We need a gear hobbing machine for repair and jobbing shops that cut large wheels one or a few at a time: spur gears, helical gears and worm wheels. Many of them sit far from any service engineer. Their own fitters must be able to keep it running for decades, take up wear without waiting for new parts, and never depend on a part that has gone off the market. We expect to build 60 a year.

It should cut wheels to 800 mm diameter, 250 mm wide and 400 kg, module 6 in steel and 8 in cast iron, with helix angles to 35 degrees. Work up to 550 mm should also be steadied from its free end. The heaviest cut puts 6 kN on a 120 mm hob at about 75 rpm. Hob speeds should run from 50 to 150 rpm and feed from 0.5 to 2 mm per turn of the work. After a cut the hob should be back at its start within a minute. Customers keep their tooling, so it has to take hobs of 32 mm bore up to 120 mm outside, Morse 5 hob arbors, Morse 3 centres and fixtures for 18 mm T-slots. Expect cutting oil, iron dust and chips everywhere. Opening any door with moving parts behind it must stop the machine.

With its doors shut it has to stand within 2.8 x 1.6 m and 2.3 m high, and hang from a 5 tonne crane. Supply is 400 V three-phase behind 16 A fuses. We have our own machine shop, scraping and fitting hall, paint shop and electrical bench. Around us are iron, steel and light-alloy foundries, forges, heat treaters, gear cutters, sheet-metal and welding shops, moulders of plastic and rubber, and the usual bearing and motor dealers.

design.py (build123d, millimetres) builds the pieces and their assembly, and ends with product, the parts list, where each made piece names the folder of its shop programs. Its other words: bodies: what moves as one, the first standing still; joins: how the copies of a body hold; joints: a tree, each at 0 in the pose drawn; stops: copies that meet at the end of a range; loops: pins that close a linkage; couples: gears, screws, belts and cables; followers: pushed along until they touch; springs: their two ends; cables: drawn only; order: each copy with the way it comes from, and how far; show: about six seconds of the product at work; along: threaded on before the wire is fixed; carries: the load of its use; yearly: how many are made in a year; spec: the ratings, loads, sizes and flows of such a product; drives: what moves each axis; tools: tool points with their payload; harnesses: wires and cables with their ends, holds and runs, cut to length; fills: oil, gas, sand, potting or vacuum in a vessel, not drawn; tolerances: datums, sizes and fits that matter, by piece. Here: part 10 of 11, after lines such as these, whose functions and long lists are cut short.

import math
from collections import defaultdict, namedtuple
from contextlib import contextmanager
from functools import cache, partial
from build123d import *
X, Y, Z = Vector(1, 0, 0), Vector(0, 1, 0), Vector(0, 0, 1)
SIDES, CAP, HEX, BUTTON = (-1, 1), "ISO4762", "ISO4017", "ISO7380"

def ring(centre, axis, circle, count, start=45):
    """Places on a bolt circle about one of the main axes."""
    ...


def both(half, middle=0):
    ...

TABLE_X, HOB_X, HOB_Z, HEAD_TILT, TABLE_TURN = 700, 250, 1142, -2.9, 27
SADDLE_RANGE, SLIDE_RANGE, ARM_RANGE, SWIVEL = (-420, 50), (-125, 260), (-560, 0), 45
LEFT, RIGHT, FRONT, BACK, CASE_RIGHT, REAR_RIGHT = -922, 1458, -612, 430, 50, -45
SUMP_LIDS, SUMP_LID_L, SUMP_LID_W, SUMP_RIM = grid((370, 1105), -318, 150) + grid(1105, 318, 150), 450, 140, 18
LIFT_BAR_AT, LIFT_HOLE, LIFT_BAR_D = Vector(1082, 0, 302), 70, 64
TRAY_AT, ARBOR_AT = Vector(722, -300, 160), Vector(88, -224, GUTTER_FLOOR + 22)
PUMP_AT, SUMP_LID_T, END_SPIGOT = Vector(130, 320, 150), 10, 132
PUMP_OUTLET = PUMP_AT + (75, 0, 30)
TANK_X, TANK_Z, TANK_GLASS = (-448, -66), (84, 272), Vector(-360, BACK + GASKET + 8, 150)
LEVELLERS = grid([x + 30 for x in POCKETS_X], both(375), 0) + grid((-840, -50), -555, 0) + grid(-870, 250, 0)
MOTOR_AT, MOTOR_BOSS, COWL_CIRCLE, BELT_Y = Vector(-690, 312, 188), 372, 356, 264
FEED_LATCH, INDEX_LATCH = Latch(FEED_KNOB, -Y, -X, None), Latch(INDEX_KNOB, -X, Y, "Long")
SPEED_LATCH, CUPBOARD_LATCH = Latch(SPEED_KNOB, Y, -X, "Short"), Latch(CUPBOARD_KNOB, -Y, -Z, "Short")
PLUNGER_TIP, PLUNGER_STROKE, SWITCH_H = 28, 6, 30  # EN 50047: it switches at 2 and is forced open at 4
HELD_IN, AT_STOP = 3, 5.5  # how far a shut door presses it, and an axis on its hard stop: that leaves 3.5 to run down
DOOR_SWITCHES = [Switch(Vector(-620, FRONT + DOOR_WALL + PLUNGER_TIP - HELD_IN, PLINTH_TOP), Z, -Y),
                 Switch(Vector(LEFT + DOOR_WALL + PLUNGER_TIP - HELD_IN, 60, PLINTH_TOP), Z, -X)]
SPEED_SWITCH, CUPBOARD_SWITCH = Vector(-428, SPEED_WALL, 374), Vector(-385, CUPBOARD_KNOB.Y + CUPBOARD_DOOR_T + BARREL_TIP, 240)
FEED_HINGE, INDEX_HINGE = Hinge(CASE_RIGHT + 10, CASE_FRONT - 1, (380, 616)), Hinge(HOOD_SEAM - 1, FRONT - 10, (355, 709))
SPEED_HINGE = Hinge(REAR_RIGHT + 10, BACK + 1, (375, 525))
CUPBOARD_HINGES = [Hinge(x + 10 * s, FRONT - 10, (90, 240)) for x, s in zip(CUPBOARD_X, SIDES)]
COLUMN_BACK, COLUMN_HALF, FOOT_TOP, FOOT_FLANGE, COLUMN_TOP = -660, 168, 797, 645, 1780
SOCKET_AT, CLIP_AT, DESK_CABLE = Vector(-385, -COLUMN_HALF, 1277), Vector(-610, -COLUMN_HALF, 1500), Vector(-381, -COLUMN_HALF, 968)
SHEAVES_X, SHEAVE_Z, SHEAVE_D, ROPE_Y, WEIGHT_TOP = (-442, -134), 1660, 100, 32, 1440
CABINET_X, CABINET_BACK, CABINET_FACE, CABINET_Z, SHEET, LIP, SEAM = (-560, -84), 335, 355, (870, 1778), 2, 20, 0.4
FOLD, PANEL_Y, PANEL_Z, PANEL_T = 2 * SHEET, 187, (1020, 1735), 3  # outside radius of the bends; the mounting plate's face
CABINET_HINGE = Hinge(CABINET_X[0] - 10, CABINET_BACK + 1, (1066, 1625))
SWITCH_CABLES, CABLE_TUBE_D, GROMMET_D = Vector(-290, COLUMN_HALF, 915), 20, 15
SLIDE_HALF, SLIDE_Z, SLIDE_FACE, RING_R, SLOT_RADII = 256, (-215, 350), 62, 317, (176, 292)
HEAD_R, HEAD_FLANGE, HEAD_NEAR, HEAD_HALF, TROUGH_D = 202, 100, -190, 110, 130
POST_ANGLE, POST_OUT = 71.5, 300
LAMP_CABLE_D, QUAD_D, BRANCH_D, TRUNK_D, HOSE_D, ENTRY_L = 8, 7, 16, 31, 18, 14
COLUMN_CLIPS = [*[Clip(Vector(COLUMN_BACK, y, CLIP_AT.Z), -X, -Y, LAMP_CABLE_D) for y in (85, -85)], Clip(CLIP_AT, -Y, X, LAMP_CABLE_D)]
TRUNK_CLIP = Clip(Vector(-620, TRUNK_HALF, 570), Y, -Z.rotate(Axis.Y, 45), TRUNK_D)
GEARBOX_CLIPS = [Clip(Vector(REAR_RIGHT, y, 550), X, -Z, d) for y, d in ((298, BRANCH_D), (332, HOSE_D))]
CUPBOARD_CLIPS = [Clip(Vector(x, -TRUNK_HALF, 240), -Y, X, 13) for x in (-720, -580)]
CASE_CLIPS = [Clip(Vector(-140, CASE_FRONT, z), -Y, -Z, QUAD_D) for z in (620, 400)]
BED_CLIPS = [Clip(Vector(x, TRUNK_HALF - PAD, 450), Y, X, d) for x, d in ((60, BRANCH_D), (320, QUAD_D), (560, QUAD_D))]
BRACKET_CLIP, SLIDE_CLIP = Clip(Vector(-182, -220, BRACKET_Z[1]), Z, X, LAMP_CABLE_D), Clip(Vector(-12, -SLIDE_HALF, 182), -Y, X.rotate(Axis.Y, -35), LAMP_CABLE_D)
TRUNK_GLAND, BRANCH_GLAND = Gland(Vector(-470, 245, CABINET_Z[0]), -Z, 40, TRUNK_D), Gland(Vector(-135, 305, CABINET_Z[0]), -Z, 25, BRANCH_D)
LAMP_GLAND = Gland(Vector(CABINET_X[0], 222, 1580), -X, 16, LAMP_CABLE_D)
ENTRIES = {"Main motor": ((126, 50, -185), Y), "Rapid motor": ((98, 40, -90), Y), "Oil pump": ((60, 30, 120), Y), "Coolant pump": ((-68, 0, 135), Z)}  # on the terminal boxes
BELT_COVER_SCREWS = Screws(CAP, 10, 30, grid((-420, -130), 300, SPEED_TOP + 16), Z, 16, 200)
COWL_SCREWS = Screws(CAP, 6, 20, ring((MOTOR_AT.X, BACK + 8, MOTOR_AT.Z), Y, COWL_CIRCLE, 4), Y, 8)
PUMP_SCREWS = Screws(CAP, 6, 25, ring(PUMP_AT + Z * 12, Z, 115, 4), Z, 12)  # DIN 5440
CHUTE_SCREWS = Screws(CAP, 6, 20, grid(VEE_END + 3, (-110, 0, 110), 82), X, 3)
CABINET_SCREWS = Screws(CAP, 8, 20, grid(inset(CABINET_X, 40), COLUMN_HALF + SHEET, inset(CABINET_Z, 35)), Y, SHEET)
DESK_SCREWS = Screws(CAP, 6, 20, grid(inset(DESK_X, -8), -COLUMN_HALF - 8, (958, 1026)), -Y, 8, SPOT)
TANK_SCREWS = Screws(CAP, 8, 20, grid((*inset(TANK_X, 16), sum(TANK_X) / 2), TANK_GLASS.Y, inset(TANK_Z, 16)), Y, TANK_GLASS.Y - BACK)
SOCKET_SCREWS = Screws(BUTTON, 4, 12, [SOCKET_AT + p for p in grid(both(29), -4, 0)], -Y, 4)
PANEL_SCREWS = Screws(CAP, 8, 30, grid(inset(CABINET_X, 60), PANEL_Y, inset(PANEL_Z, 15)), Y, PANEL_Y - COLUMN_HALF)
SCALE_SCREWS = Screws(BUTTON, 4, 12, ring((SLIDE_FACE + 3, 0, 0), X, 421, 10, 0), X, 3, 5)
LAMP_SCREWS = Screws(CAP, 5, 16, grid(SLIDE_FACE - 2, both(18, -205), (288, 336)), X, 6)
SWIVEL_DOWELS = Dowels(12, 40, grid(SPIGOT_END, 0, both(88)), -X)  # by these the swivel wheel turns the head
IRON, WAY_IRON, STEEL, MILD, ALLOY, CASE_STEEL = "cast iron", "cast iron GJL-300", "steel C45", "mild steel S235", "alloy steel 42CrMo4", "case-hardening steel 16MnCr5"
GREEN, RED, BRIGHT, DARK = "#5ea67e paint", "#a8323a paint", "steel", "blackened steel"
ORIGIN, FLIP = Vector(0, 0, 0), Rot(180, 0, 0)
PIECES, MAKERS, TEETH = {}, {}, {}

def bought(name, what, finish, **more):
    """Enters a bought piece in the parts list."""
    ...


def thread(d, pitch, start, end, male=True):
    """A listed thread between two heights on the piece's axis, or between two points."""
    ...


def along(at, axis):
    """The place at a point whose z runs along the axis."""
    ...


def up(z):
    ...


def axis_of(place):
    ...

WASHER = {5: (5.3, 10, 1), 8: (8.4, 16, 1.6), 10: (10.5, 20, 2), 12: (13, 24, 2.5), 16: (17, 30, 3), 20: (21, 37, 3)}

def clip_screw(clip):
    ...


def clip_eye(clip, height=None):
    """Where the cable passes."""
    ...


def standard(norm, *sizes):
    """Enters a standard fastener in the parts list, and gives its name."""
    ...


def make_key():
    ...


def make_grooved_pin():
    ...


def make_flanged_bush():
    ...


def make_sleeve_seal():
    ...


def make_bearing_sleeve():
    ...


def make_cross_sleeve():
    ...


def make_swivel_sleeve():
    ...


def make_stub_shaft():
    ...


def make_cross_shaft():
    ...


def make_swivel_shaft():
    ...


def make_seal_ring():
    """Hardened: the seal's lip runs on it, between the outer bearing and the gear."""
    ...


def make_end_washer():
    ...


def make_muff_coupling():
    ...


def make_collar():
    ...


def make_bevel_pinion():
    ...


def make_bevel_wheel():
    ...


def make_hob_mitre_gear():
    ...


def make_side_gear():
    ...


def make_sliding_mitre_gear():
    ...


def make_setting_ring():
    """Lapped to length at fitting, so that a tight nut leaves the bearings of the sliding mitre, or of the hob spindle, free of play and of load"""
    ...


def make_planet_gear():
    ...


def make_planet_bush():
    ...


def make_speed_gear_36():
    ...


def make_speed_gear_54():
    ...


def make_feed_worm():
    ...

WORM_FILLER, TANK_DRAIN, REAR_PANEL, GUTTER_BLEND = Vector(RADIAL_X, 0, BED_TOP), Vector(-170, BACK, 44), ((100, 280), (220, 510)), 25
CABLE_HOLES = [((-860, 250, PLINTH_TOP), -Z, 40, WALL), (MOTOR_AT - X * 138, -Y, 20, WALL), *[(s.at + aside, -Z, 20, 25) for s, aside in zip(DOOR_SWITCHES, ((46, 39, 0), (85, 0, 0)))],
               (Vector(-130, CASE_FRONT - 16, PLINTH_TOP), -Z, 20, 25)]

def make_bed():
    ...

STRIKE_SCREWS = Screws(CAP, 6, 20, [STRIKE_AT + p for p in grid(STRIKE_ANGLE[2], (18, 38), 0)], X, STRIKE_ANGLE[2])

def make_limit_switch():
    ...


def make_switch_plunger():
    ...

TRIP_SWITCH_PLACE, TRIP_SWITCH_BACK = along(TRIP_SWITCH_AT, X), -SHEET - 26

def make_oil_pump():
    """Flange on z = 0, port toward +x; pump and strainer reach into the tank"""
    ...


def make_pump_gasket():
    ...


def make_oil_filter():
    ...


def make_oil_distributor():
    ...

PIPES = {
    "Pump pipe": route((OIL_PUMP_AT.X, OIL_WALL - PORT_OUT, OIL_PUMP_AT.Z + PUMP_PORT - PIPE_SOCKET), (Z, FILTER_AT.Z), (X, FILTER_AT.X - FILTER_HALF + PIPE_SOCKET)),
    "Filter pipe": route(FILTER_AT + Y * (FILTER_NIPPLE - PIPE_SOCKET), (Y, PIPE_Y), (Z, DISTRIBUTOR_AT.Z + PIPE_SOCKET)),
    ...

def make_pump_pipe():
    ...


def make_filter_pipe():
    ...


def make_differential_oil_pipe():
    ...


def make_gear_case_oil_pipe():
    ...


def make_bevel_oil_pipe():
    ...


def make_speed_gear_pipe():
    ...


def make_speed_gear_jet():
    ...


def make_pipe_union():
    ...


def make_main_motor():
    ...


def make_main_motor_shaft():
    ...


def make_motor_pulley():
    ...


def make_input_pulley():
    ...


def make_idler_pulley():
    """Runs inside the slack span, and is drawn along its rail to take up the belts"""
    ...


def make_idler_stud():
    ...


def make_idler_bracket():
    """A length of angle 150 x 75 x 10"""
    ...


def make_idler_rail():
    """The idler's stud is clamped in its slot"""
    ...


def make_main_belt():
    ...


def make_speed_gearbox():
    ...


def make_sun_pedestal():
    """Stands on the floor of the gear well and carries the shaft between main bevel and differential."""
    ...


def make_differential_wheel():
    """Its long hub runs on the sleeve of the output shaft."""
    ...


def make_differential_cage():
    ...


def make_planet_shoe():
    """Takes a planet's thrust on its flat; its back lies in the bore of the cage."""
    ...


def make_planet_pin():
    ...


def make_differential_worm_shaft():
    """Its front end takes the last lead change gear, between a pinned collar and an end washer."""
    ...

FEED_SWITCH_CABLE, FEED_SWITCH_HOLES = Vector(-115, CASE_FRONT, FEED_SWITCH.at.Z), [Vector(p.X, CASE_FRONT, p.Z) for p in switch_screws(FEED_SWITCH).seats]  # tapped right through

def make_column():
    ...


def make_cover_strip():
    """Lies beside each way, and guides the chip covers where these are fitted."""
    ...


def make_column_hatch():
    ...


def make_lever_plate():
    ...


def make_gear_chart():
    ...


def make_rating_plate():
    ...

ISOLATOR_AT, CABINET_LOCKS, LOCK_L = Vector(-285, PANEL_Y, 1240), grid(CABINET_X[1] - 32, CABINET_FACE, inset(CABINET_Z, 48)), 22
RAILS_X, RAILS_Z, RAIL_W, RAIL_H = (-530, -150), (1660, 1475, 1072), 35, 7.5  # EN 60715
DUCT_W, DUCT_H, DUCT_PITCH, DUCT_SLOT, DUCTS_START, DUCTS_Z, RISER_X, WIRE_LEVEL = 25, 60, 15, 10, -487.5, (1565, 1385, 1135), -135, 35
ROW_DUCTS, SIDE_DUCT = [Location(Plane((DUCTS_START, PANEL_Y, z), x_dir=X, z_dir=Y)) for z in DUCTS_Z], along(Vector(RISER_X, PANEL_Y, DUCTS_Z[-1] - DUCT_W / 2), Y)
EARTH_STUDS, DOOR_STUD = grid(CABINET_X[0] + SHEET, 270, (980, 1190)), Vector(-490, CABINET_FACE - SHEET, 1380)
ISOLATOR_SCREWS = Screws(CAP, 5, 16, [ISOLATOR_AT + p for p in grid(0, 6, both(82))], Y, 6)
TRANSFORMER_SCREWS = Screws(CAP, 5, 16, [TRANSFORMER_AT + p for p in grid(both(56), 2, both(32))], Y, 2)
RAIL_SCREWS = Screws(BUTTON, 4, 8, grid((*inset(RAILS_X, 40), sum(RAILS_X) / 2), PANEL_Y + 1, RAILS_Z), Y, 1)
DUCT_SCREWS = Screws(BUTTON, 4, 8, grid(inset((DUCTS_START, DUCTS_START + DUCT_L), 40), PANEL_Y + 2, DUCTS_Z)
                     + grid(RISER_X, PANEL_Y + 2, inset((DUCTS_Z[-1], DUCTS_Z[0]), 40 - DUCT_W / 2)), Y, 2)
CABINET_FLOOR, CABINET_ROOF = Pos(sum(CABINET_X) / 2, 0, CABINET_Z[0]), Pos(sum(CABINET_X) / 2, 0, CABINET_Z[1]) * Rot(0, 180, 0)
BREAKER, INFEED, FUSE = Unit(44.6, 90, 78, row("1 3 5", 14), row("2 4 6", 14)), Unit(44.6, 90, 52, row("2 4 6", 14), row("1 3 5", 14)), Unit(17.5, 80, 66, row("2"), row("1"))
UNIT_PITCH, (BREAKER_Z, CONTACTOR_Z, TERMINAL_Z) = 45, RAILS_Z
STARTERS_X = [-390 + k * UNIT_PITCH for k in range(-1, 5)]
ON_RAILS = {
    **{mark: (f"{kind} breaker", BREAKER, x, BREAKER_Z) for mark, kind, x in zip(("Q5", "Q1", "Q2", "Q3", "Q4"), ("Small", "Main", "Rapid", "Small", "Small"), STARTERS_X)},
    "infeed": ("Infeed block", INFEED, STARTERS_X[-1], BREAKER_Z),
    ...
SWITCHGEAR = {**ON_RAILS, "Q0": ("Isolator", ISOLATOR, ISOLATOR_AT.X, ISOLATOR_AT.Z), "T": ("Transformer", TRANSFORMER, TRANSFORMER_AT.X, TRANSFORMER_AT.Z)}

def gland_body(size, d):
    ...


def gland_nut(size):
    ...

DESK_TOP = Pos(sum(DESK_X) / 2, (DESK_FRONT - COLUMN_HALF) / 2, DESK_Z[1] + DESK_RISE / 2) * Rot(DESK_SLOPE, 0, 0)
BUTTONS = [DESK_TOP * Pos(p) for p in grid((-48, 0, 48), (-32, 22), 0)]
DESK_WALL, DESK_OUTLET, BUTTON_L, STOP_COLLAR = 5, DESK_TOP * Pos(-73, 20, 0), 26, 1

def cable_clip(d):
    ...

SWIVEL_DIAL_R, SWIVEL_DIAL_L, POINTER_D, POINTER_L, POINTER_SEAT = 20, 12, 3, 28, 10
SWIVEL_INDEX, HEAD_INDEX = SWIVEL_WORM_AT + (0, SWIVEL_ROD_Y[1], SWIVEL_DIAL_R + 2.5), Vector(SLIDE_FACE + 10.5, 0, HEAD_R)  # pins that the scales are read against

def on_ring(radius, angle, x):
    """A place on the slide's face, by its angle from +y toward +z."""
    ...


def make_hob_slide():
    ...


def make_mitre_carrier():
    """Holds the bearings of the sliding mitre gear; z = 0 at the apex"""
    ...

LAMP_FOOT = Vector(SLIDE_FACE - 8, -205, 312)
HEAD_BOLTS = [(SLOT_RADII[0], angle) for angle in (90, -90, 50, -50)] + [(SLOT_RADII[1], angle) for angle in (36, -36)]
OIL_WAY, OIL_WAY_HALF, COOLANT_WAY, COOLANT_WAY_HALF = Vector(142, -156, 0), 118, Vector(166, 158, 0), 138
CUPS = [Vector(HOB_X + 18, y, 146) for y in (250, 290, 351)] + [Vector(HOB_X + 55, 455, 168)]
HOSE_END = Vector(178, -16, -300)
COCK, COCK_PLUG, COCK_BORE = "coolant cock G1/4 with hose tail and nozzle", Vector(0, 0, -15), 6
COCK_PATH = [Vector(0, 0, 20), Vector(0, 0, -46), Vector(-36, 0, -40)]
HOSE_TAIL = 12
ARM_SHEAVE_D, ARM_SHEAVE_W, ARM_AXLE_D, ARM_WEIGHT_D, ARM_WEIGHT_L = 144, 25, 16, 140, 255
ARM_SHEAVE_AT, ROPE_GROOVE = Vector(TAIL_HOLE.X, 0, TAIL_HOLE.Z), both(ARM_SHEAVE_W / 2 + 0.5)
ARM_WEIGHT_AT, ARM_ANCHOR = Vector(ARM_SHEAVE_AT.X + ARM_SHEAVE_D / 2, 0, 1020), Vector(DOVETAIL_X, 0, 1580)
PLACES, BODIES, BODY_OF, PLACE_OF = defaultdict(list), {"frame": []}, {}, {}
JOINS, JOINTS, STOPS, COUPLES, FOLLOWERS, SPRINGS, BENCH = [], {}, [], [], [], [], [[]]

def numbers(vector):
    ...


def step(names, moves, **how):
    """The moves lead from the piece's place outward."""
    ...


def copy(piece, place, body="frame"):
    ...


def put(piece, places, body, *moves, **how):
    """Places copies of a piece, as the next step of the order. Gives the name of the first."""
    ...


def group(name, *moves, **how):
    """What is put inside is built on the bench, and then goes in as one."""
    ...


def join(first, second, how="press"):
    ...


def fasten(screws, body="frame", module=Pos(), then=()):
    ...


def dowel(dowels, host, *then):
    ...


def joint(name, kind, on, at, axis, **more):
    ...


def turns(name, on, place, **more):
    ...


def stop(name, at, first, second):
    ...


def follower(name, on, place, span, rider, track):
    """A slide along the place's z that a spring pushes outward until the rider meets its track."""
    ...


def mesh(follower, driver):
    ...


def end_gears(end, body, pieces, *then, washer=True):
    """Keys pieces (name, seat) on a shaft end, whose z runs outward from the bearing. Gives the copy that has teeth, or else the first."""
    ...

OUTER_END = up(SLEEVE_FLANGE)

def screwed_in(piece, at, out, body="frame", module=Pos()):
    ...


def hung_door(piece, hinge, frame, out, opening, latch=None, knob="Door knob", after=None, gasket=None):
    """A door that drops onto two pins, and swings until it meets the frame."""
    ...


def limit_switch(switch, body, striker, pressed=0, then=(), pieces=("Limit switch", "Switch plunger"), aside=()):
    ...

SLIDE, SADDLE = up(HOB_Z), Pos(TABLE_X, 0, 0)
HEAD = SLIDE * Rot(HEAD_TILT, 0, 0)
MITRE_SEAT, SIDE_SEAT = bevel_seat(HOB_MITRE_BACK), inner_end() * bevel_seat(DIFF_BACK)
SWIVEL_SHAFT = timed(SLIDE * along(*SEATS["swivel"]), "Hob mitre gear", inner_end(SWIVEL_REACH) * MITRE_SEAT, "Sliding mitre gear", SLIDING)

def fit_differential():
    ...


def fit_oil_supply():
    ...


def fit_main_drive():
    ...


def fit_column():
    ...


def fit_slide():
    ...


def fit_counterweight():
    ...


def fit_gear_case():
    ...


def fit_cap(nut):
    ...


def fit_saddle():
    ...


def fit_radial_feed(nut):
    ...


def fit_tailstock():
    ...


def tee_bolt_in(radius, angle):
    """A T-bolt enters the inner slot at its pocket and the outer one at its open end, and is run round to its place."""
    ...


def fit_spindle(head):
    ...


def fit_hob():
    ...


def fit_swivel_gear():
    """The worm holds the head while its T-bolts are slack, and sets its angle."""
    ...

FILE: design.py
def fit_head():
    swivel_pair = fit_swivel_gear()
    driver = end_gears(SWIVEL_SHAFT * OUTER_END, "swivel shaft", [("Hob mitre gear", MITRE_SEAT)])
    bolts = [tee_bolt_in(radius, angle + HEAD_TILT) * up(HEAD_FLANGE - SLIDE_FACE) for radius, angle in sorted(HEAD_BOLTS, key=lambda bolt: abs(bolt[1]))]
    put("Degree ring", SLIDE * along((SLIDE_FACE, 0, 0), X), "slide", X * 70)
    fasten(SCALE_SCREWS, "slide", SLIDE)
    with group("hob head", X * 90):
        head = put("Hob head", HEAD, "head")
        mitre = fit_spindle(head)
        dowel(SWIVEL_DOWELS, head)
        join(put(standard("ISO2338", POINTER_D, POINTER_L), HEAD * Pos(HEAD_INDEX - Z * (POINTER_SEAT - 1)), "head", axis_of(HEAD) * 15), head)
    put(standard("ISO7089", 12), bolts, "head", X * 20)
    put(standard("ISO4032", 12), [place * up(WASHER[12][2]) for place in bolts], "head", X * 20)
    for s in SIDES:
        screwed_in("Head plug", OIL_WAY + Z * s * OIL_WAY_HALF, Z * s, "head", HEAD)
    put("Grease cup", [HEAD * Pos(p) for p in CUPS], "head", axis_of(HEAD) * 15)
    fit_hob()
    hose_place = HEAD * Pos(COOLANT_WAY + Z * COOLANT_WAY_HALF)
    hose = put("Nozzle hose", hose_place, "head", axis_of(HEAD) * 25)
    join(hose, head)
    cock, plug = (copy(piece, hose_place * Pos(HOSE_END), body) for piece, body in (("Coolant cock", "head"), ("Cock plug", "cock")))
    step([cock, plug], [axis_of(HEAD) * -25])
    join(cock, hose)
    turns("cock", "head", PLACE_OF[cock] * along(COCK_PLUG, X), range=[0, 90], holds_by=[cock, plug])
    screwed_in("Head union", COOLANT_WAY - Z * COOLANT_WAY_HALF, -Z, "head", HEAD)
    post = SLIDE * along(on_ring(SLOT_RADII[1], POST_ANGLE, SLIDE_FACE), X)
    put("Nozzle post", post, "nozzle post", X * 40)
    joint("nozzle post", "slide", "slide", post.position, X, range=[0, POST_OUT], comes_out=True, holds_by="hand")
    turns("head", "slide", SLIDE * along((SLIDE_FACE, 0, 0), X), range=list(both(SWIVEL, -HEAD_TILT)), holds_by=[head, "Hob slide-1"], after={"nozzle post": POST_OUT})
    for angle in both(SWIVEL, -HEAD_TILT):
        stop("head", angle, head, "Pin 12x40-1")
    mesh(*swivel_pair)
    mesh(driver, mitre)


def fit_doors(case, housing):
    put("Latch strike", Pos(), "frame", X * 20, Y * -80)
    fasten(STRIKE_SCREWS)
    hung_door("Feed door", FEED_HINGE, case, -Y, 103.3, FEED_LATCH)
    hung_door("Index door", INDEX_HINGE, housing, -X, 187.5, INDEX_LATCH)
    hung_door("Speed door", SPEED_HINGE, "Speed gearbox-1", Y, -200, SPEED_LATCH, gasket="Speed door gasket")
    hung_door("Left cupboard door", CUPBOARD_HINGES[0], BED, -Y, -211.5, after={"right cupboard latch": 90, "right cupboard door": 90})
    hung_door("Right cupboard door", CUPBOARD_HINGES[1], BED, -Y, 200.5, CUPBOARD_LATCH, "Cupboard knob")


def fit_covers():
    put("Belt cover", Pos(), "frame", Y * 250)
    fasten(BELT_COVER_SCREWS)
    put("Motor cowl", along((MOTOR_AT.X, BACK, MOTOR_AT.Z), Y), "frame", Y * 230)
    fasten(COWL_SCREWS)
    put("Tank gasket", Pos(), "frame", Y * 20)
    put("Tank cover", Pos(), "frame", Y * 20)
    fasten(TANK_SCREWS)
    screwed_in("Sight glass", TANK_GLASS, Y)
    screwed_in("Oil plug", TANK_DRAIN, Y)
    put("Chute plate", Pos(), "frame", X * 20)
    fasten(CHUTE_SCREWS)
    with group("coolant pump", Z * 160, Y * 200):
        put("Coolant pump", Pos(PUMP_AT) * Rot(0, 0, 90), "frame")
        screwed_in("Pump union", PUMP_OUTLET, X)
    fasten(PUMP_SCREWS, then=(Z * 180, Y * 200))
    join(put("Work arbor", along(ARBOR_AT, X), "frame", Z * 80), BED, "rests")
    lids = [put("Sump lid", Pos(at), "frame", Z * 50) for at in SUMP_LIDS]
    tray = put("Chip tray", Pos(TRAY_AT), "frame", Z * 40)
    for lid in lids:
        join(lid, BED, "rests")
    for lid in lids[:2]:
        join(tray, lid, "rests")
    join(put("Lifting bar", along(LIFT_BAR_AT - Z * (LIFT_HOLE - LIFT_BAR_D) / 2, Y), "frame", Y * -500), BED, "rests")


COPY_AT, HOLDS = {}, {}  # the switchgear's copies by their marks, and what holds cables, by name


def fit_clip(name, clip, body="frame", module=Pos(), then=()):
    if (piece := f"Cable clip {clip.d}") not in PIECES:
        bought(piece, f"P-clip {clip.d} x 12 to DIN 3016", "zinc steel", material=MILD)(partial(cable_clip, clip.d))
    place = module * Location(Plane(clip.at, x_dir=clip.way, z_dir=clip.out))
    HOLDS[name] = {"by": put(piece, place, body, clip.out * 20, *then), "at": numbers((module * Pos(clip_eye(clip))).position), "along": numbers(clip.way)}
    fasten(clip_screw(clip), body, module, then)


def fit_gland(name, gland):
    size, piece, nut = gland.thread, f"Gland M{gland.thread}", f"Gland nut M{gland.thread}"
    bought(piece, f"gland M{size}x1.5 for a cable or conduit of {gland.d}", "grey plastic", material="PA6", threads=[thread(size, 1.5, 0, -10)])(partial(gland_body, size, gland.d))
    bought(nut, f"lock nut M{size}x1.5", "grey plastic", material="PA6", threads=[thread(size, 1.5, 0, 5, False)])(partial(gland_nut, size))
    HOLDS[name] = {"by": screwed_in(piece, gland.at, gland.out), "at": numbers(gland.at + gland.out * 5), "along": numbers(gland.out)}
    screwed_in(nut, gland.at - gland.out * SHEET, -gland.out)


def fit_panel():
    with group("panel", Y * 170):
        put("Mounting plate", Pos(), "frame")
        rails = {z: put("DIN rail", Pos(0, PANEL_Y, z), "frame", Y * 20) for z in RAILS_Z}
        fasten(RAIL_SCREWS)
        put("Row duct", ROW_DUCTS, "frame", Y * 20)
        put("Side duct", SIDE_DUCT, "frame", Y * 70)
        fasten(DUCT_SCREWS)
        for mark, (piece, _, x, z) in SWITCHGEAR.items():
            COPY_AT[mark] = put(piece, along(Vector(x, PANEL_Y, z), Y), "frame", Y * 100)
            if mark in ON_RAILS:
                join(COPY_AT[mark], rails[z], "snap")
        fasten(ISOLATOR_SCREWS)
        fasten(TRANSFORMER_SCREWS)
        comb = put("Comb busbar", along(Vector(STARTERS_X[0], PANEL_Y, BREAKER_Z + BREAKER.height / 2), Y), "frame", Z * 12)
        for mark in (mark for mark, (*_, z) in ON_RAILS.items() if z == BREAKER_Z):
            join(comb, COPY_AT[mark])
        for k, place in enumerate(ROW_DUCTS, 1):
            join(put("Row duct lid", place * up(DUCT_H), "frame", Y * 20), f"Row duct-{k}", "snap")
        join(put("Side duct lid", SIDE_DUCT * up(DUCT_H), "frame", Y * 20), "Side duct-1", "snap")


def fit_cabinet():
    hinges, locks = [Pos(CABINET_HINGE.x, CABINET_HINGE.y, z) for z in CABINET_HINGE.heights], ("lower lock", "upper lock")
    join(put("Cable tube", along(DESK_CABLE, Y), "frame", Y * 340), COLUMN, "glue")
    with group("cabinet", Y * 60):
        cabinet = put("Cabinet", Pos(), "frame")
        welded = [put("Cabinet floor", CABINET_FLOOR, "frame", Z * -30), put("Cabinet roof", CABINET_ROOF, "frame", Z * 30),
                  *[put("Earth stud", along(p, X), "frame", X * 20) for p in EARTH_STUDS]]
        for name in welded:
            join(name, cabinet, "weld")
        put(standard("ISO4032", 6), [along(p + X * 3, X) for p in EARTH_STUDS], "frame", X * 30, Y * 100)
        for name, gland in (("trunk gland", TRUNK_GLAND), ("branch gland", BRANCH_GLAND), ("lamp gland", LAMP_GLAND)):
            fit_gland(name, gland)
        join(put("Grommet", along(SWITCH_CABLES, Y), "frame", Y * 20), cabinet, "snap")
    fasten(CABINET_SCREWS)
    put("Plate spacer", [along(p - Y * PANEL_T, -Y) for p in PANEL_SCREWS.seats], "frame", Y * 180)
    fit_panel()
    fasten(PANEL_SCREWS)
    plunger = copy("Trip switch plunger", TRIP_SWITCH_PLACE, "trip switch")
    step([copy("Trip switch", TRIP_SWITCH_PLACE), plunger], [X * -55, Y * 80])
    put("Switch nut", TRIP_SWITCH_PLACE, "frame", X * 33, Y * 80)
    follower("trip switch", "frame", TRIP_SWITCH_PLACE, (-PLUNGER_STROKE, 0), plunger, "Trip cam-1")
    with group("cabinet door", X * -15, Y * 80):
        door = put("Cabinet door", Pos(), "cabinet door")
        for name in [*[put("Hinge eye half", place, "cabinet door", X * -20) for place in hinges], put("Earth stud", along(DOOR_STUD, -Y), "cabinet door", Y * -20)]:
            join(name, door, "weld")
        put(standard("ISO4032", 6), along(DOOR_STUD - Y * 3, -Y), "cabinet door", Y * -12)
        join(put("Door seal", Pos(), "cabinet door", Y * -30), door, "glue")
        for body, at in zip(locks, CABINET_LOCKS):
            place = Location(Plane(at, x_dir=X, z_dir=Y))
            barrel = put("Cabinet lock", place, "cabinet door", Y * 30)
            put("Lock nut", place * up(-SHEET) * FLIP, "cabinet door", Y * -30)
            insert = put("Lock insert", place, body, Y * 35)
            put("Lock cam", place * up(-LOCK_L), body, Y * -10)
            put(standard(CAP, 5, 16), place * up(-LOCK_L - 3) * FLIP, body, Y * -15)
            turns(body, "cabinet door", place, holds_by=[barrel, insert])
    for place in hinges:  # welded with the door held true on its seal
        join(put("Hinge pin half", place, "frame", Z * -16, X * -30), cabinet, "weld")
    turns("cabinet door", "frame", hinges[0], range=[0, 120], holds_by="hand", lifts_off=True, after=dict.fromkeys(locks, 90))

def fit_electrics():
    fit_cabinet()
    with group("button desk", Y * -30):
        put("Button desk", Pos(), "frame")
        put("Start button", BUTTONS[:-1], "frame", axis_of(DESK_TOP) * 40)
        put("Stop collar", BUTTONS[-1], "frame", axis_of(DESK_TOP) * 20)
        put("Stop button", BUTTONS[-1] * up(STOP_COLLAR), "frame", axis_of(DESK_TOP) * 40)
        put("Button nut", [place * up(-DESK_WALL) * FLIP for place in BUTTONS], "frame", axis_of(DESK_TOP) * (DESK_WALL - BUTTON_L - 1))
    fasten(DESK_SCREWS)
    put("Lamp socket", along(SOCKET_AT, -Y), "frame", Y * -20)
    fasten(SOCKET_SCREWS)
    put("Lamp", SLIDE * Pos(LAMP_FOOT), "slide", X * 30)
    fasten(LAMP_SCREWS, "slide", SLIDE)
    ways_in = {"cupboard clip 2": (Y * -40, X * -170, Y * -420), "bed clip 1": (X * 40, Z * 100)}
    for kind, clips in (("column", COLUMN_CLIPS), ("trunk", [TRUNK_CLIP]), ("cupboard", CUPBOARD_CLIPS), ("bed", GEARBOX_CLIPS[:1] + BED_CLIPS), ("hose", GEARBOX_CLIPS[1:]),
                        ("case", CASE_CLIPS)):
        for k, clip in enumerate(clips, 1):
            fit_clip(name := f"{kind} clip {k}", clip, then=ways_in.get(name, ()))
    fit_clip("bracket clip", BRACKET_CLIP, "slide", SLIDE, (Z * 10, Y * -150))
    fit_clip("slide clip", SLIDE_CLIP, "slide", SLIDE)
    for switch, door in zip(DOOR_SWITCHES, ("Feed door", "Index door")):
        limit_switch(switch, f"{door.lower()} switch", f"{door}-1", HELD_IN)
    screwed_in("Barrel switch", SPEED_SWITCH, Y)
    put("Barrel switch", along(CUPBOARD_SWITCH, -Y), "frame", Y * -110)


BED = put("Bed", Pos(), "frame")
put(standard("ISO4026", 24, 25), [Pos(p + Z * 25) for p in LEVELLERS], "frame", Z * -30)
SUN_PINION, CROSS_PINION = fit_differential(), fit_main_drive()
fit_oil_supply()
COLUMN, MAIN_WHEEL = fit_column()
mesh(SUN_PINION, MAIN_WHEEL)
mesh(CROSS_PINION, MAIN_WHEEL)
SLIDE_NUT = fit_slide()
fit_counterweight()
GEAR_CASE, INDEX_HOUSING = fit_gear_case()
fit_cap(SLIDE_NUT)
fit_radial_feed(fit_saddle())
fit_head()
fit_tailstock()
fit_electrics()
fit_covers()
fit_doors(GEAR_CASE, INDEX_HOUSING)


PHASES, EARTH, CONTROL, RETURN = ("brown", "black", "grey"), "green-yellow", "0.75 mm2 red", "0.75 mm2 blue"
MOTORS = {"main": ("Main motor", "Q1", "K1", 1.5, 9), "rapid": ("Rapid motor", "Q2", "K2", 0.75, 2),  # breaker, contactor, mm2, amps
          "coolant": ("Coolant pump", "Q3", "K4", 0.75, 0.4), "oil": ("Oil pump", "Q4", "K5", 0.75, 0.25)}
# All coils are fed through the doors' switches and the emergency stop, and none picks up again when that is released. The oil pump must run before the hob does.
# The lower and the inner limit switch stop the hob and the rapid down and in; the upper and the outer one the rapid up and out. The rapid runs only while the feed is out.
CONTROL_NETS = {
    "24V": "T.S1 F1.1 F2.1", "1": "F1.2 doors.1", "4": "doors.2 desk.1", "5": "desk.2 K5.13 K4.13", "6": "desk.3 K5.A1 K5.14 saddle.1", "8": "saddle.2 slide.1",
    "9": "slide.2 desk.4 K1.13", "10": "desk.5 K1.A1 K1.14", "11": "desk.6 K4.A1 K4.14", "12": "desk.7 saddle.3", "7": "saddle.4 slide.3",
    "13": "slide.4 feed.1", "18": "feed.2 K3.22", "14": "K3.21 K2.A1", "15": "desk.8 feed.3", "19": "feed.4 K2.22",
    "16": "K2.21 K3.A1", "17": "F2.2 lamp.1 desk.9", "0V": "desk.10 lamp.2 T.S2 K1.A2 K2.A2 K3.A2 K4.A2 K5.A2",
}
BOTH_NC = ("11", "12", "31", "32")  # the upper and outer limit switches stop the rapid motor, and the main motor too when the feed is reversed


def wire_end(on, by, at, out, **more):
    return {"on": on, "by": by, "at": numbers(Vector(at)), "out": numbers(out), **more}


def breakout(at, way):
    return {"at": numbers(Vector(at)), "along": numbers(Vector(way).normalized())}


def held(*kinds):
    return {name: hold for name, hold in HOLDS.items() if name.startswith(kinds)}


def sleeved(*via):
    return {"via": list(via), "cover": "sleeve"}


def dressed(first, *way, **how):
    """A run that is bent by hand at its corners."""
    return {"via": [first, 0, *(numbers(Vector(corner)) for corner in way[:-1]), way[-1]], "dressed": True, **how}


def terminals(mark, s):
    """The upper (1) or lower (-1) terminals of a unit on the plate."""
    _, unit, x, z = SWITCHGEAR[mark]
    pins = {name: Vector(x + across_unit, PANEL_Y + out, z + s * unit.height / 2) for name, (across_unit, out) in (unit.upper if s > 0 else unit.lower).items()}
    return wire_end(COPY_AT[mark], "ferrule", sum(pins.values(), ORIGIN) / len(pins), Z * s, pins={name: numbers(p) for name, p in pins.items()})


def entry(on, place, pins):
    """Where wires pass into a bought unit, to its screw terminals."""
    around = [numbers((place * Pos(p)).position) for p in ring(ORIGIN, Z, 4.4, len(pins))]
    return wire_end(on, "screw", place.position, axis_of(place), pins=dict(zip(pins, around)))


def motor_entry(piece):
    return entry(f"{piece}-1", PLACES[piece][0] * along(*ENTRIES[piece]) * up(ENTRY_L), ("U", "V", "W", "PE"))


def switch_entry(k, at=(-55, 0), out=-X, pins=("11", "12")):
    return entry(f"Limit switch-{k}", PLACES["Limit switch"][k - 1] * along((*at, SWITCH_H / 2), out), pins)


def motor_cable(name):
    _, _, _, size, amps = MOTORS[name]
    cores = [[f"{name} {pin}", str(k), pin, colour, amps] for k, (pin, colour) in enumerate(zip("UVW", PHASES), 1)]
    return {"kind": f"4x{size} oil-proof cable", "from": name, "to": f"{name} motor", "cores": [*cores, ["PE", "PE", "PE", EARTH]]}


def chain(nets, pins, amps=1):
    """One control wire for each net, between the pins taken in pairs."""
    pins = pins.split(", ")
    return [[net, a, b, CONTROL, amps] for net, a, b in zip(nets.split(), pins[::2], pins[1::2])]


def panel_nets():
    """Each net on the plate: its name, its terminals in turn, its wire and its current."""
    for k, (into, out, pin) in enumerate(zip("135", "246", "UVW"), 1):
        yield f"L{k}", f"supply.{k} Q0.{into}", "2.5 mm2 black", 12
        yield f"1L{k}", f"Q0.{out} infeed.{into}", "2.5 mm2 black", 12
        for name, (_, breaker, contactor, size, amps) in MOTORS.items():
            back = (f" K3.{into}", f"K3.{8 - int(out)} ") if name == "rapid" else ("", "")
            yield f"{breaker} L{k}", f"{breaker}.{out} {contactor}.{into}{back[0]}", f"{size} mm2 black", amps
            yield f"{name} {pin}", f"{back[1]}{contactor}.{out} {name}.{k}", f"{size} mm2 black", amps
    for k in (1, 2):
        yield f"Q5 L{k}", f"Q5.{2 * k} T.P{k}", "0.75 mm2 black", 0.4
    yield "PE", "supply.PE earth.1", f"2.5 mm2 {EARTH}", 0
    yield "PE", "T.PE earth.2", f"1.5 mm2 {EARTH}", 0
    yield "0V>PE", "K5.A2 earth.3", f"0.75 mm2 {EARTH}", 0
    for net, pins in CONTROL_NETS.items():
        yield net, pins, RETURN if net == "0V" else CONTROL, 1


def panel_loom():
    """The wires of each row of terminals lie loose in its duct; the ducts meet in the one at the side."""
    y, ends, wires, holds, runs = PANEL_Y + WIRE_LEVEL, {}, [], {}, []

    def pin_of(terminal):
        mark, pin = terminal.split(".")
        s = 1 if pin in SWITCHGEAR[mark][1].upper and mark != "lamp" else -1
        ends[name := f"{mark} {'top' if s > 0 else 'foot'}"] = terminals(mark, s)
        return f"{name}.{pin}"

    for net, pins, wire, amps in panel_nets():
        pins = [pin_of(terminal) for terminal in pins.split()]
        wires += [[net, a, b, wire, amps] for a, b in zip(pins, pins[1:])]
    holds["side"] = breakout((RISER_X, y, DUCTS_Z[1]), Z)
    for k, z in enumerate(DUCTS_Z, 1):
        rows = {name: end["at"][0] for name, end in ends.items() if min(DUCTS_Z, key=lambda level: abs(level - end["at"][2])) == z}
        middle = max(x for x in rows.values() if x < STARTERS_X[3] - UNIT_PITCH / 2)
        near, far = f"duct {k} right", f"duct {k} left"
        holds[near], holds[far] = (breakout((x + 9, y, z), X) for x in (max(rows.values()), middle))
        corners, duct = [(RISER_X, y, z)] * (z != DUCTS_Z[1]), f"Row duct-{k}"
        runs += [{**dressed("side", *corners, near), "in": "Side duct-1" if corners else duct}, {**dressed(near, far), "in": duct}]
        runs += [dressed(near if x > middle else far, (x, y, z), name) for name, x in rows.items()]
    return {"name": "Panel", "after": "Comb busbar-1", "ends": ends, "holds": holds, "runs": runs, "wires": wires}


def trunk():
    """From the cabinet down behind the belts and through the bed. The feed switch gets its wires before the tray lid goes on. The supply comes up out of the floor under the bed."""
    hole, wall, feed_hole, index_hole, case_hole = Vector(CABLE_HOLES[0][0]), Vector(CABLE_HOLES[1][0]), *(at for at, *_ in CABLE_HOLES[2:])
    return {
        "name": "Trunk", "after": "Barrel switch-2",
        "ends": {**{mark: terminals(mark, -1) for mark in ("supply", "main", "rapid", "oil", "doors", "feed")},
                 **{f"{name} motor": motor_entry(MOTORS[name][0]) for name in ("main", "rapid", "oil")},
                 "floor": {"by": "open", "at": [-850, 60, 2], "out": numbers(Z)},
                 "feed door": switch_entry(5, (-43, 15.5), Y, ("23", "24")), "index door": switch_entry(6, pins=("23", "24")),
                 "speed door": entry("Barrel switch-1", along(SPEED_SWITCH - Y * 30, -Y), ("23", "24")),
                 "cupboard door": entry("Barrel switch-2", along(CUPBOARD_SWITCH + Y * 30, Y), ("23", "24")),
                 "feed out": {**entry("Feed switch-1", PLACES["Feed switch"][0] * along((-55, 0, SWITCH_H / 2), -X), ("13", "14", "23", "24")), "after": "Rapid belt-1"}},
        "holds": {**held("trunk", "cupboard", "case"), "fan": breakout(TRUNK_GLAND.at + Z * 25, Z), "plinth": breakout((-720, 225, 500), (-1, 0.2, -1)),
                  "belts": breakout(hole - Z * 10, -Z), "hollow": breakout((-850, 160, 250), -Y), "cupboard": breakout((-850, -215, 250), -Y),
                  "pumps": breakout(clip_eye(CUPBOARD_CLIPS[-1]) + X * 25, X)},
        "runs": [*[["fan", length, mark] for mark, length in (("supply", 155), ("main", 160), ("rapid", 175), ("oil", 190), ("feed", 215), ("doors", 240))],
                 {"via": ["fan", 31, "trunk gland", 355, [-475, 243, 780], "trunk clip 1", 121, "plinth"], "cover": "conduit 23"},
                 sleeved("plinth", 455, [-740, 290, 460], [-660, 340, 440], [-560, 335, 400], [-470, 330, 375], "speed door"),
                 {"via": ["plinth", 255, "belts", 116, "hollow", 380, "cupboard", 180, [-800, -250, 252], "cupboard clip 1", 141, "cupboard clip 2", 25, "pumps"], "cover": "ties"},
                 ["belts", 455, [-845, 250, 215], numbers(wall), [-826, 400, 205], [-812, 470, 275], "main motor"], ["hollow", 285, "floor"],
                 sleeved("hollow", 195, numbers(index_hole - Z * 12), "index door"),
                 sleeved("cupboard", 570, [-790, -430, 255], [-660, -535, 255], numbers(feed_hole - Z * 12), "feed door"),
                 sleeved("pumps", 430, [-450, -270, 272], [-385, -430, 255], "cupboard door"),
                 sleeved("pumps", 650, [-440, -255, 280], [-200, -420, 270], numbers(case_hole - Z * 12), "case clip 2", 222, "case clip 1", 160, numbers(FEED_SWITCH_CABLE + Y * 9), "feed out"),
                 ["pumps", 175, "rapid motor"], ["pumps", 280, "oil motor"]],
        "cables": [{"kind": "4x2.5 oil-proof cable", "from": "floor", "to": "supply",
                    "cores": [*[[f"L{k}", str(k), str(k), colour, 12] for k, colour in enumerate(PHASES, 1)], ["PE", "4", "PE", EARTH]]},
                   *map(motor_cable, ("main", "rapid", "oil"))],
        "wires": chain("1 2 3 20 4", "doors.1, speed door.23, speed door.24, index door.23, index door.24, feed door.23, feed door.24, cupboard door.23, cupboard door.24, doors.2")
        + chain("13 18 15 19", "feed.1, feed out.13, feed out.14, feed.2, feed.3, feed out.23, feed out.24, feed.4"),
    }


def branch():
    """Down the end of the speed gearbox and along the back of the bed."""
    return {
        "name": "Branch",
        "ends": {"coolant": terminals("coolant", -1), "saddle": terminals("saddle", -1), "coolant motor": motor_entry("Coolant pump"),
                 "outer stop": switch_entry(3, (-43, -15.5), -Y, BOTH_NC), "inner stop": switch_entry(4, (-43, 15.5), Y)},
        "holds": {**held("branch", "bed"), "fan": breakout(BRANCH_GLAND.at + Z * 25, Z), "pump": breakout(clip_eye(BED_CLIPS[0]) + X * 20, X),
                  "stops": breakout(clip_eye(BED_CLIPS[-1]) + X * 30, X)},
        "runs": [["fan", 185, "coolant"], ["fan", 195, "saddle"], ["pump", 165, "coolant motor"],
                 {"via": ["fan", 30, "branch gland", 385, [-85, 308, 810], [-35, 311, 750], "bed clip 1", 215, "bed clip 2", 20, "pump"], "cover": "conduit 12"},
                 sleeved("pump", 242, "bed clip 3", 242, "bed clip 4", 30, "stops", 130, "outer stop"), sleeved("stops", 160, "inner stop")],
        "cables": [motor_cable("coolant")],
        "wires": chain("6 21 8 12 7", "saddle.1, inner stop.11, inner stop.12, outer stop.31, outer stop.32, saddle.2, saddle.3, outer stop.11, outer stop.12, saddle.4"),
    }


def slide_stops():
    return {
        "name": "Slide stops",
        "ends": {"slide": terminals("slide", -1), "lower": switch_entry(1), "upper": switch_entry(2, pins=BOTH_NC),
                 "trip": entry("Trip switch-1", TRIP_SWITCH_PLACE * along((-32, 0, TRIP_SWITCH_BACK / 2), -X), ("11", "12"))},
        "holds": {**held("inner"), "fan": breakout((-240, 235, 985), -Z), "fork": breakout(SWITCH_CABLES - Y * 24, -Y)},
        "runs": [["fan", 70, "slide"], sleeved("fan", 150, numbers(SWITCH_CABLES + Y * 10), "fork", 85, "lower"),
                 sleeved("fan", 420, [-200, 265, 950], [-105, 285, 1020], "trip"),
                 sleeved("fork", 170, "inner clip 1", 332, "inner clip 2", 225, [-280, 135, 1510], "upper")],
        "wires": chain("8 22 23 9 7 13", "slide.1, lower.11, lower.12, upper.31, upper.32, trip.11, trip.12, slide.2, slide.3, upper.11, upper.12, slide.4"),
    }


def desk_cable():
    """The desk is wired on the bench, and its cable is pushed through the tube in the column."""
    buttons = dict(zip(("oil", "coolant", "down", "up", "hob", "stop"), PLACES["Start button"] + PLACES["Stop button"]))
    nets, y, z = ("4", "5", "6", "9", "10", "11", "12", "15", "17", "0V"), -190, DESK_CABLE.Z
    return {
        "name": "Desk", "after": f"Button nut-{len(BUTTONS)}",
        "ends": {"desk": {**terminals("desk", -1), "after": "@button desk"}, "cores": {"by": "strip", **breakout(DESK_CABLE - Y * 6, -Y)},
                 **{name: entry("Stop button-1" if name == "stop" else f"Start button-{k}", place * Rot(0, 0, 60) * along(Vector(11, 0, 5 - BUTTON_L), X), ("1", "2"))
                    for k, (name, place) in enumerate(buttons.items(), 1)},
                 "socket": {**entry("Lamp socket-1", along(SOCKET_AT + (-10, -22, -20), -Z), ("1", "2")), "after": "Lamp socket-1"}},
        "holds": {f"pair {k}": breakout((min(place.position.X + 30, DESK_CABLE.X - 10), y, z), -X) for k, place in enumerate(BUTTONS[::2])},
        "runs": [["desk", 530, [-325, 245, 975], *[numbers(DESK_CABLE + Y * way) for way in (2 * COLUMN_HALF + 20, COLUMN_HALF)], "cores"],
                 dressed("cores", "pair 2"), dressed("pair 2", "pair 1"), dressed("pair 1", "pair 0"), *[dressed(f"pair {k // 2}", name) for k, name in enumerate(buttons)],
                 {"via": ["pair 0", 365, *[numbers((DESK_OUTLET * up(h)).position) for h in both(10)], [-482, -205, 1135], "socket"], "cover": "orange sleeve"}],
        "cables": [{"kind": "10x0.75 control cable", "from": "desk", "to": "cores", "cores": [[net, str(k), str(k), "black", 1] for k, net in enumerate(nets, 1)]}],
        "wires": chain("4 5 5 5 5", "cores.1, stop.1, stop.2, up.1, up.1, coolant.1, coolant.1, oil.1, oil.1, cores.2")
        + chain("6 9 9 10 11", "oil.2, cores.3, cores.4, hob.1, hob.1, down.1, hob.2, cores.5, coolant.2, cores.6")
        + chain("12 15 17 0V", "up.2, cores.7, down.2, cores.8, cores.9, socket.1, cores.10, socket.2"),
    }


def lamp_cable():
    return {
        "name": "Lamp",
        "ends": {"cabinet": terminals("lamp", 1), "lamp": entry("Lamp-1", SLIDE * along(LAMP_FOOT + (18, 0, -28), -Z), ("1", "2"))},
        "holds": held("lamp", "column", "bracket", "slide"),
        "runs": [["cabinet", 107, "lamp gland", 230, [-660, 185, 1535], "column clip 1", 171, "column clip 2", 145, [-660, -168, 1511], "column clip 3",
                  630, [-400, -205, 1300], "bracket clip", 205, [-90, -268, 1295], "slide clip", 175, [66, -255, 1380], "lamp"]],
        "cables": [{"kind": "2x1.5 flex rubber cable", "d": LAMP_CABLE_D, "from": "cabinet", "to": "lamp", "cores": [["17", "1", "1", "brown", 1.7], ["0V", "2", "2", "blue", 1.7]]}],
    }


def earth_lead(name, first, second, *via):
    return {"name": name, "ends": {"a": first, "b": second}, "runs": [["a", *via, "b"]], "wires": [["PE", "a.1", "b.1", f"2.5 mm2 flex {EARTH}"]]}


def stud_ring(k, out):
    place = PLACES["Earth stud"][k - 1]
    return wire_end(f"Earth stud-{k}", "ring M6", (place * up(2)).position, out, row=numbers(axis_of(place)))


HARNESSES = [
    panel_loom(), trunk(), branch(), slide_stops(), desk_cable(), lamp_cable(),
    earth_lead("Cabinet earth", terminals("earth", -1), stud_ring(1, -Y), 95),
    earth_lead("Door earth", stud_ring(2, Z), stud_ring(3, -Z), 260, [-515, 300, 1280]),
]


def depth(name):
    return 0 if name == "frame" else 1 + depth(JOINTS[name]["on"])


def cable(d, finish, *points):
    return {"d": d, "finish": finish, "through": [[body, numbers(Vector(at)), numbers(Vector(way).normalized())] for body, at, way in points]}


def rope(end):
    r, (rear, front) = SHEAVE_D / 2, SHEAVES_X
    return cable(6, DARK, ("slide", end + Z * (HOB_Z + 18), Z), ("frame", (front + r, end.Y, SHEAVE_Z), Z), ("frame", (front, end.Y, SHEAVE_Z + r), -X),
                 ("frame", (rear, end.Y, SHEAVE_Z + r), -X), ("frame", (rear - r, end.Y, SHEAVE_Z), -Z), ("counterweight", (rear - r, end.Y, WEIGHT_TOP + 18), -Z))


def arm_rope():
    """From an eye on the arm's pin over the sheave to the weight."""
    r, centre, anchor, weight = ARM_SHEAVE_D / 2, *(SADDLE.position + at for at in (ARM_SHEAVE_AT, ARM_ANCHOR, ARM_WEIGHT_AT))
    return cable(6, DARK, ("arm", (centre.X - r, 0, anchor.Z + 6), Z), ("saddle", centre - X * r, Z), ("saddle", centre + Z * r, X), ("saddle", centre + X * r, -Z),
                 ("arm weight", weight + Z * 18, -Z))


def coolant_hose():
    """Above its clip it lies in one loose turn, which pays out as the slide rises and the head swivels"""
    eye, radius = clip_eye(GEARBOX_CLIPS[1]), 75
    turn = [("frame", eye + (6 * k, radius, 170) + (Y * -radius).rotate(Axis.X, -90 * k), Z.rotate(Axis.X, -90 * k)) for k in range(5)]
    pump, head = (PLACES[f"{name} union"][0] * up(HOSE_TAIL) for name in ("Pump", "Head"))
    return cable(HOSE_D, "black rubber", ("frame", pump.position, X), ("frame", (300, 335, 275), Z), ("frame", (130, 345, 385), (-1, 0, 0.2)),
                 *[("frame", eye + Z * z, Z) for z in both(15)], *turn, ("head", head.position, -axis_of(head)))


def flows():
    """Oil from the pump through filter and distributor to each jet; coolant from the head's union through the cock."""
    def mouth(last, before):
        return numbers(last + (before - last).normalized() * 2)

    union, nozzle = PLACES["Head union"][0] * up(HOSE_TAIL - 2), PLACES["Coolant cock"][0] * Pos(mouth(*COCK_PATH[:0:-1]))
    return [{"of": "cutting oil", "bar": 0.5, "in": numbers(union.position), "out": numbers(nozzle.position), "open": {"cock": 0}, "shut": {"cock": 90}, "bore": 5},
            *[{"of": "oil", "bar": 2, "in": mouth(*PIPES["Pump pipe"][:2]), "out": mouth(*corners[:-3:-1]), "bore": 3} for corners in list(PIPES.values())[3:]]]


if __name__ == "__main__":
    assembly = Compound(children=[
        *[place * make_bed() for place in PLACES["Bed"]],  # Bed
        *[place * MAKERS["Set screw M24x25"]() for place in PLACES["Set screw M24x25"]],  # Set screw M24x25
        *[place * make_differential_cage() for place in PLACES["Differential cage"]],  # Differential cage
        *[place * make_differential_wheel() for place in PLACES["Differential wheel"]],  # Differential wheel
        *[place * make_planet_shoe() for place in PLACES["Planet shoe"]],  # Planet shoe
        *[place * make_planet_gear() for place in PLACES["Planet gear"]],  # Planet gear
        *[place * make_planet_bush() for place in PLACES["Planet bush"]],  # Planet bush
        *[place * make_planet_pin() for place in PLACES["Planet pin"]],  # Planet pin
        *[place * MAKERS["Set screw M5x12"]() for place in PLACES["Set screw M5x12"]],  # Set screw M5x12
        *[place * make_bearing_sleeve() for place in PLACES["Bearing sleeve"]],  # Bearing sleeve
        *[place * make_stub_shaft() for place in PLACES["Stub shaft"]],  # Stub shaft
        *[place * MAKERS["Bearing 6206 inner"]() for place in PLACES["Bearing 6206 inner"]],  # Bearing 6206 inner
        *[place * MAKERS["Bearing 6206 outer"]() for place in PLACES["Bearing 6206 outer"]],  # Bearing 6206 outer
        *[place * make_seal_ring() for place in PLACES["Seal ring"]],  # Seal ring
        *[place * make_sleeve_seal() for place in PLACES["Sleeve seal"]],  # Sleeve seal
        *[place * make_key() for place in PLACES["Key"]],  # Key
        *[place * make_side_gear() for place in PLACES["Side gear"]],  # Side gear
        *[place * make_end_washer() for place in PLACES["End washer"]],  # End washer
        *[place * MAKERS["Hex bolt M10x25"]() for place in PLACES["Hex bolt M10x25"]],  # Hex bolt M10x25
        *[place * MAKERS["Cap screw M8x25"]() for place in PLACES["Cap screw M8x25"]],  # Cap screw M8x25
        *[place * MAKERS["Pin 8x30"]() for place in PLACES["Pin 8x30"]],  # Pin 8x30
        *[place * make_sun_pedestal() for place in PLACES["Sun pedestal"]],  # Sun pedestal
        *[place * MAKERS["Cap screw M10x30"]() for place in PLACES["Cap screw M10x30"]],  # Cap screw M10x30
        *[place * make_bevel_pinion() for place in PLACES["Bevel pinion"]],  # Bevel pinion
        *[place * make_flanged_bush() for place in PLACES["Flanged bush"]],  # Flanged bush
        *[place * make_feed_worm() for place in PLACES["Feed worm"]],  # Feed worm
        *[place * make_collar() for place in PLACES["Collar"]],  # Collar
        *[place * make_differential_worm_shaft() for place in PLACES["Differential worm shaft"]],  # Differential worm shaft
        *[place * make_grooved_pin() for place in PLACES["Grooved pin"]],  # Grooved pin
        *[place * make_speed_gearbox() for place in PLACES["Speed gearbox"]],  # Speed gearbox
        *[place * make_cross_sleeve() for place in PLACES["Cross sleeve"]],  # Cross sleeve
        *[place * make_cross_shaft() for place in PLACES["Cross shaft"]],  # Cross shaft
        *[place * make_input_pulley() for place in PLACES["Input pulley"]],  # Input pulley
        *[place * MAKERS["Cap screw M12x40"]() for place in PLACES["Cap screw M12x40"]],  # Cap screw M12x40
        *[place * make_speed_gear_36() for place in PLACES["Speed gear 36"]],  # Speed gear 36
        *[place * make_speed_gear_54() for place in PLACES["Speed gear 54"]],  # Speed gear 54
        *[place * make_main_motor() for place in PLACES["Main motor"]],  # Main motor
        *[place * make_main_motor_shaft() for place in PLACES["Main motor shaft"]],  # Main motor shaft
        *[place * make_motor_pulley() for place in PLACES["Motor pulley"]],  # Motor pulley
        *[place * MAKERS["Hex bolt M12x30"]() for place in PLACES["Hex bolt M12x30"]],  # Hex bolt M12x30
        *[place * make_idler_pulley() for place in PLACES["Idler pulley"]],  # Idler pulley
        *[place * MAKERS["Bearing 6204 inner"]() for place in PLACES["Bearing 6204 inner"]],  # Bearing 6204 inner
        *[place * MAKERS["Bearing 6204 outer"]() for place in PLACES["Bearing 6204 outer"]],  # Bearing 6204 outer
        *[place * make_idler_stud() for place in PLACES["Idler stud"]],  # Idler stud
        *[place * make_idler_rail() for place in PLACES["Idler rail"]],  # Idler rail
        *[place * make_idler_bracket() for place in PLACES["Idler bracket"]],  # Idler bracket
        *[place * MAKERS["Cap screw M10x20"]() for place in PLACES["Cap screw M10x20"]],  # Cap screw M10x20
        *[place * MAKERS["Washer M12"]() for place in PLACES["Washer M12"]],  # Washer M12
        *[place * MAKERS["Nut M12"]() for place in PLACES["Nut M12"]],  # Nut M12
        *[place * make_main_belt() for place in PLACES["Main belt"]],  # Main belt
        *[place * make_oil_pump() for place in PLACES["Oil pump"]],  # Oil pump
        *[place * make_pump_gasket() for place in PLACES["Pump gasket"]],  # Pump gasket
        *[place * make_pump_pipe() for place in PLACES["Pump pipe"]],  # Pump pipe
        *[place * make_oil_filter() for place in PLACES["Oil filter"]],  # Oil filter
        *[place * MAKERS["Cap screw M6x25"]() for place in PLACES["Cap screw M6x25"]],  # Cap screw M6x25
        *[place * MAKERS["Cap screw M6x20"]() for place in PLACES["Cap screw M6x20"]],  # Cap screw M6x20
        *[place * make_filter_pipe() for place in PLACES["Filter pipe"]],  # Filter pipe
        *[place * make_oil_distributor() for place in PLACES["Oil distributor"]],  # Oil distributor
        *[place * make_differential_oil_pipe() for place in PLACES["Differential oil pipe"]],  # Differential oil pipe
        *[place * make_gear_case_oil_pipe() for place in PLACES["Gear case oil pipe"]],  # Gear case oil pipe
        *[place * make_bevel_oil_pipe() for place in PLACES["Bevel oil pipe"]],  # Bevel oil pipe
        *[place * make_speed_gear_pipe() for place in PLACES["Speed gear pipe"]],  # Speed gear pipe
        *[place * make_pipe_union() for place in PLACES["Pipe union"]],  # Pipe union
        *[place * make_speed_gear_jet() for place in PLACES["Speed gear jet"]],  # Speed gear jet
        *[place * MAKERS["Pin 16x50"]() for place in PLACES["Pin 16x50"]],  # Pin 16x50
        *[place * make_column() for place in PLACES["Column"]],  # Column
        *[place * make_muff_coupling() for place in PLACES["Muff coupling"]],  # Muff coupling
        *[place * MAKERS["Set screw M8x12"]() for place in PLACES["Set screw M8x12"]],  # Set screw M8x12
        *[place * make_switch_plunger() for place in PLACES["Switch plunger"]],  # Switch plunger
        *[place * make_limit_switch() for place in PLACES["Limit switch"]],  # Limit switch
        *[place * MAKERS["Cap screw M4x40"]() for place in PLACES["Cap screw M4x40"]],  # Cap screw M4x40
        *[place * MAKERS["Cable clip 7"]() for place in PLACES["Cable clip 7"]],  # Cable clip 7
        *[place * MAKERS["Button screw M4x8"]() for place in PLACES["Button screw M4x8"]],  # Button screw M4x8
        *[place * make_bevel_wheel() for place in PLACES["Bevel wheel"]],  # Bevel wheel
        *[place * MAKERS["Hex bolt M16x70"]() for place in PLACES["Hex bolt M16x70"]],  # Hex bolt M16x70
        *[place * make_cover_strip() for place in PLACES["Cover strip"]],  # Cover strip
        *[place * make_column_hatch() for place in PLACES["Column hatch"]],  # Column hatch
        *[place * MAKERS["Cap screw M8x20"]() for place in PLACES["Cap screw M8x20"]],  # Cap screw M8x20
        *[place * make_rating_plate() for place in PLACES["Rating plate"]],  # Rating plate
        *[place * make_lever_plate() for place in PLACES["Lever plate"]],  # Lever plate
        *[place * make_gear_chart() for place in PLACES["Gear chart"]],  # Gear chart
        *[place * make_hob_slide() for place in PLACES["Hob slide"]],  # Hob slide
        *[place * make_swivel_sleeve() for place in PLACES["Swivel sleeve"]],  # Swivel sleeve
        *[place * make_swivel_shaft() for place in PLACES["Swivel shaft"]],  # Swivel shaft
        *[place * make_hob_mitre_gear() for place in PLACES["Hob mitre gear"]],  # Hob mitre gear
        *[place * make_mitre_carrier() for place in PLACES["Mitre carrier"]],  # Mitre carrier
        *[place * MAKERS["Bearing 7011 inner"]() for place in PLACES["Bearing 7011 inner"]],  # Bearing 7011 inner
        *[place * MAKERS["Bearing 7011 outer"]() for place in PLACES["Bearing 7011 outer"]],  # Bearing 7011 outer
        *[place * make_sliding_mitre_gear() for place in PLACES["Sliding mitre gear"]],  # Sliding mitre gear
        *[place * make_setting_ring() for place in PLACES["Setting ring"]],  # Setting ring
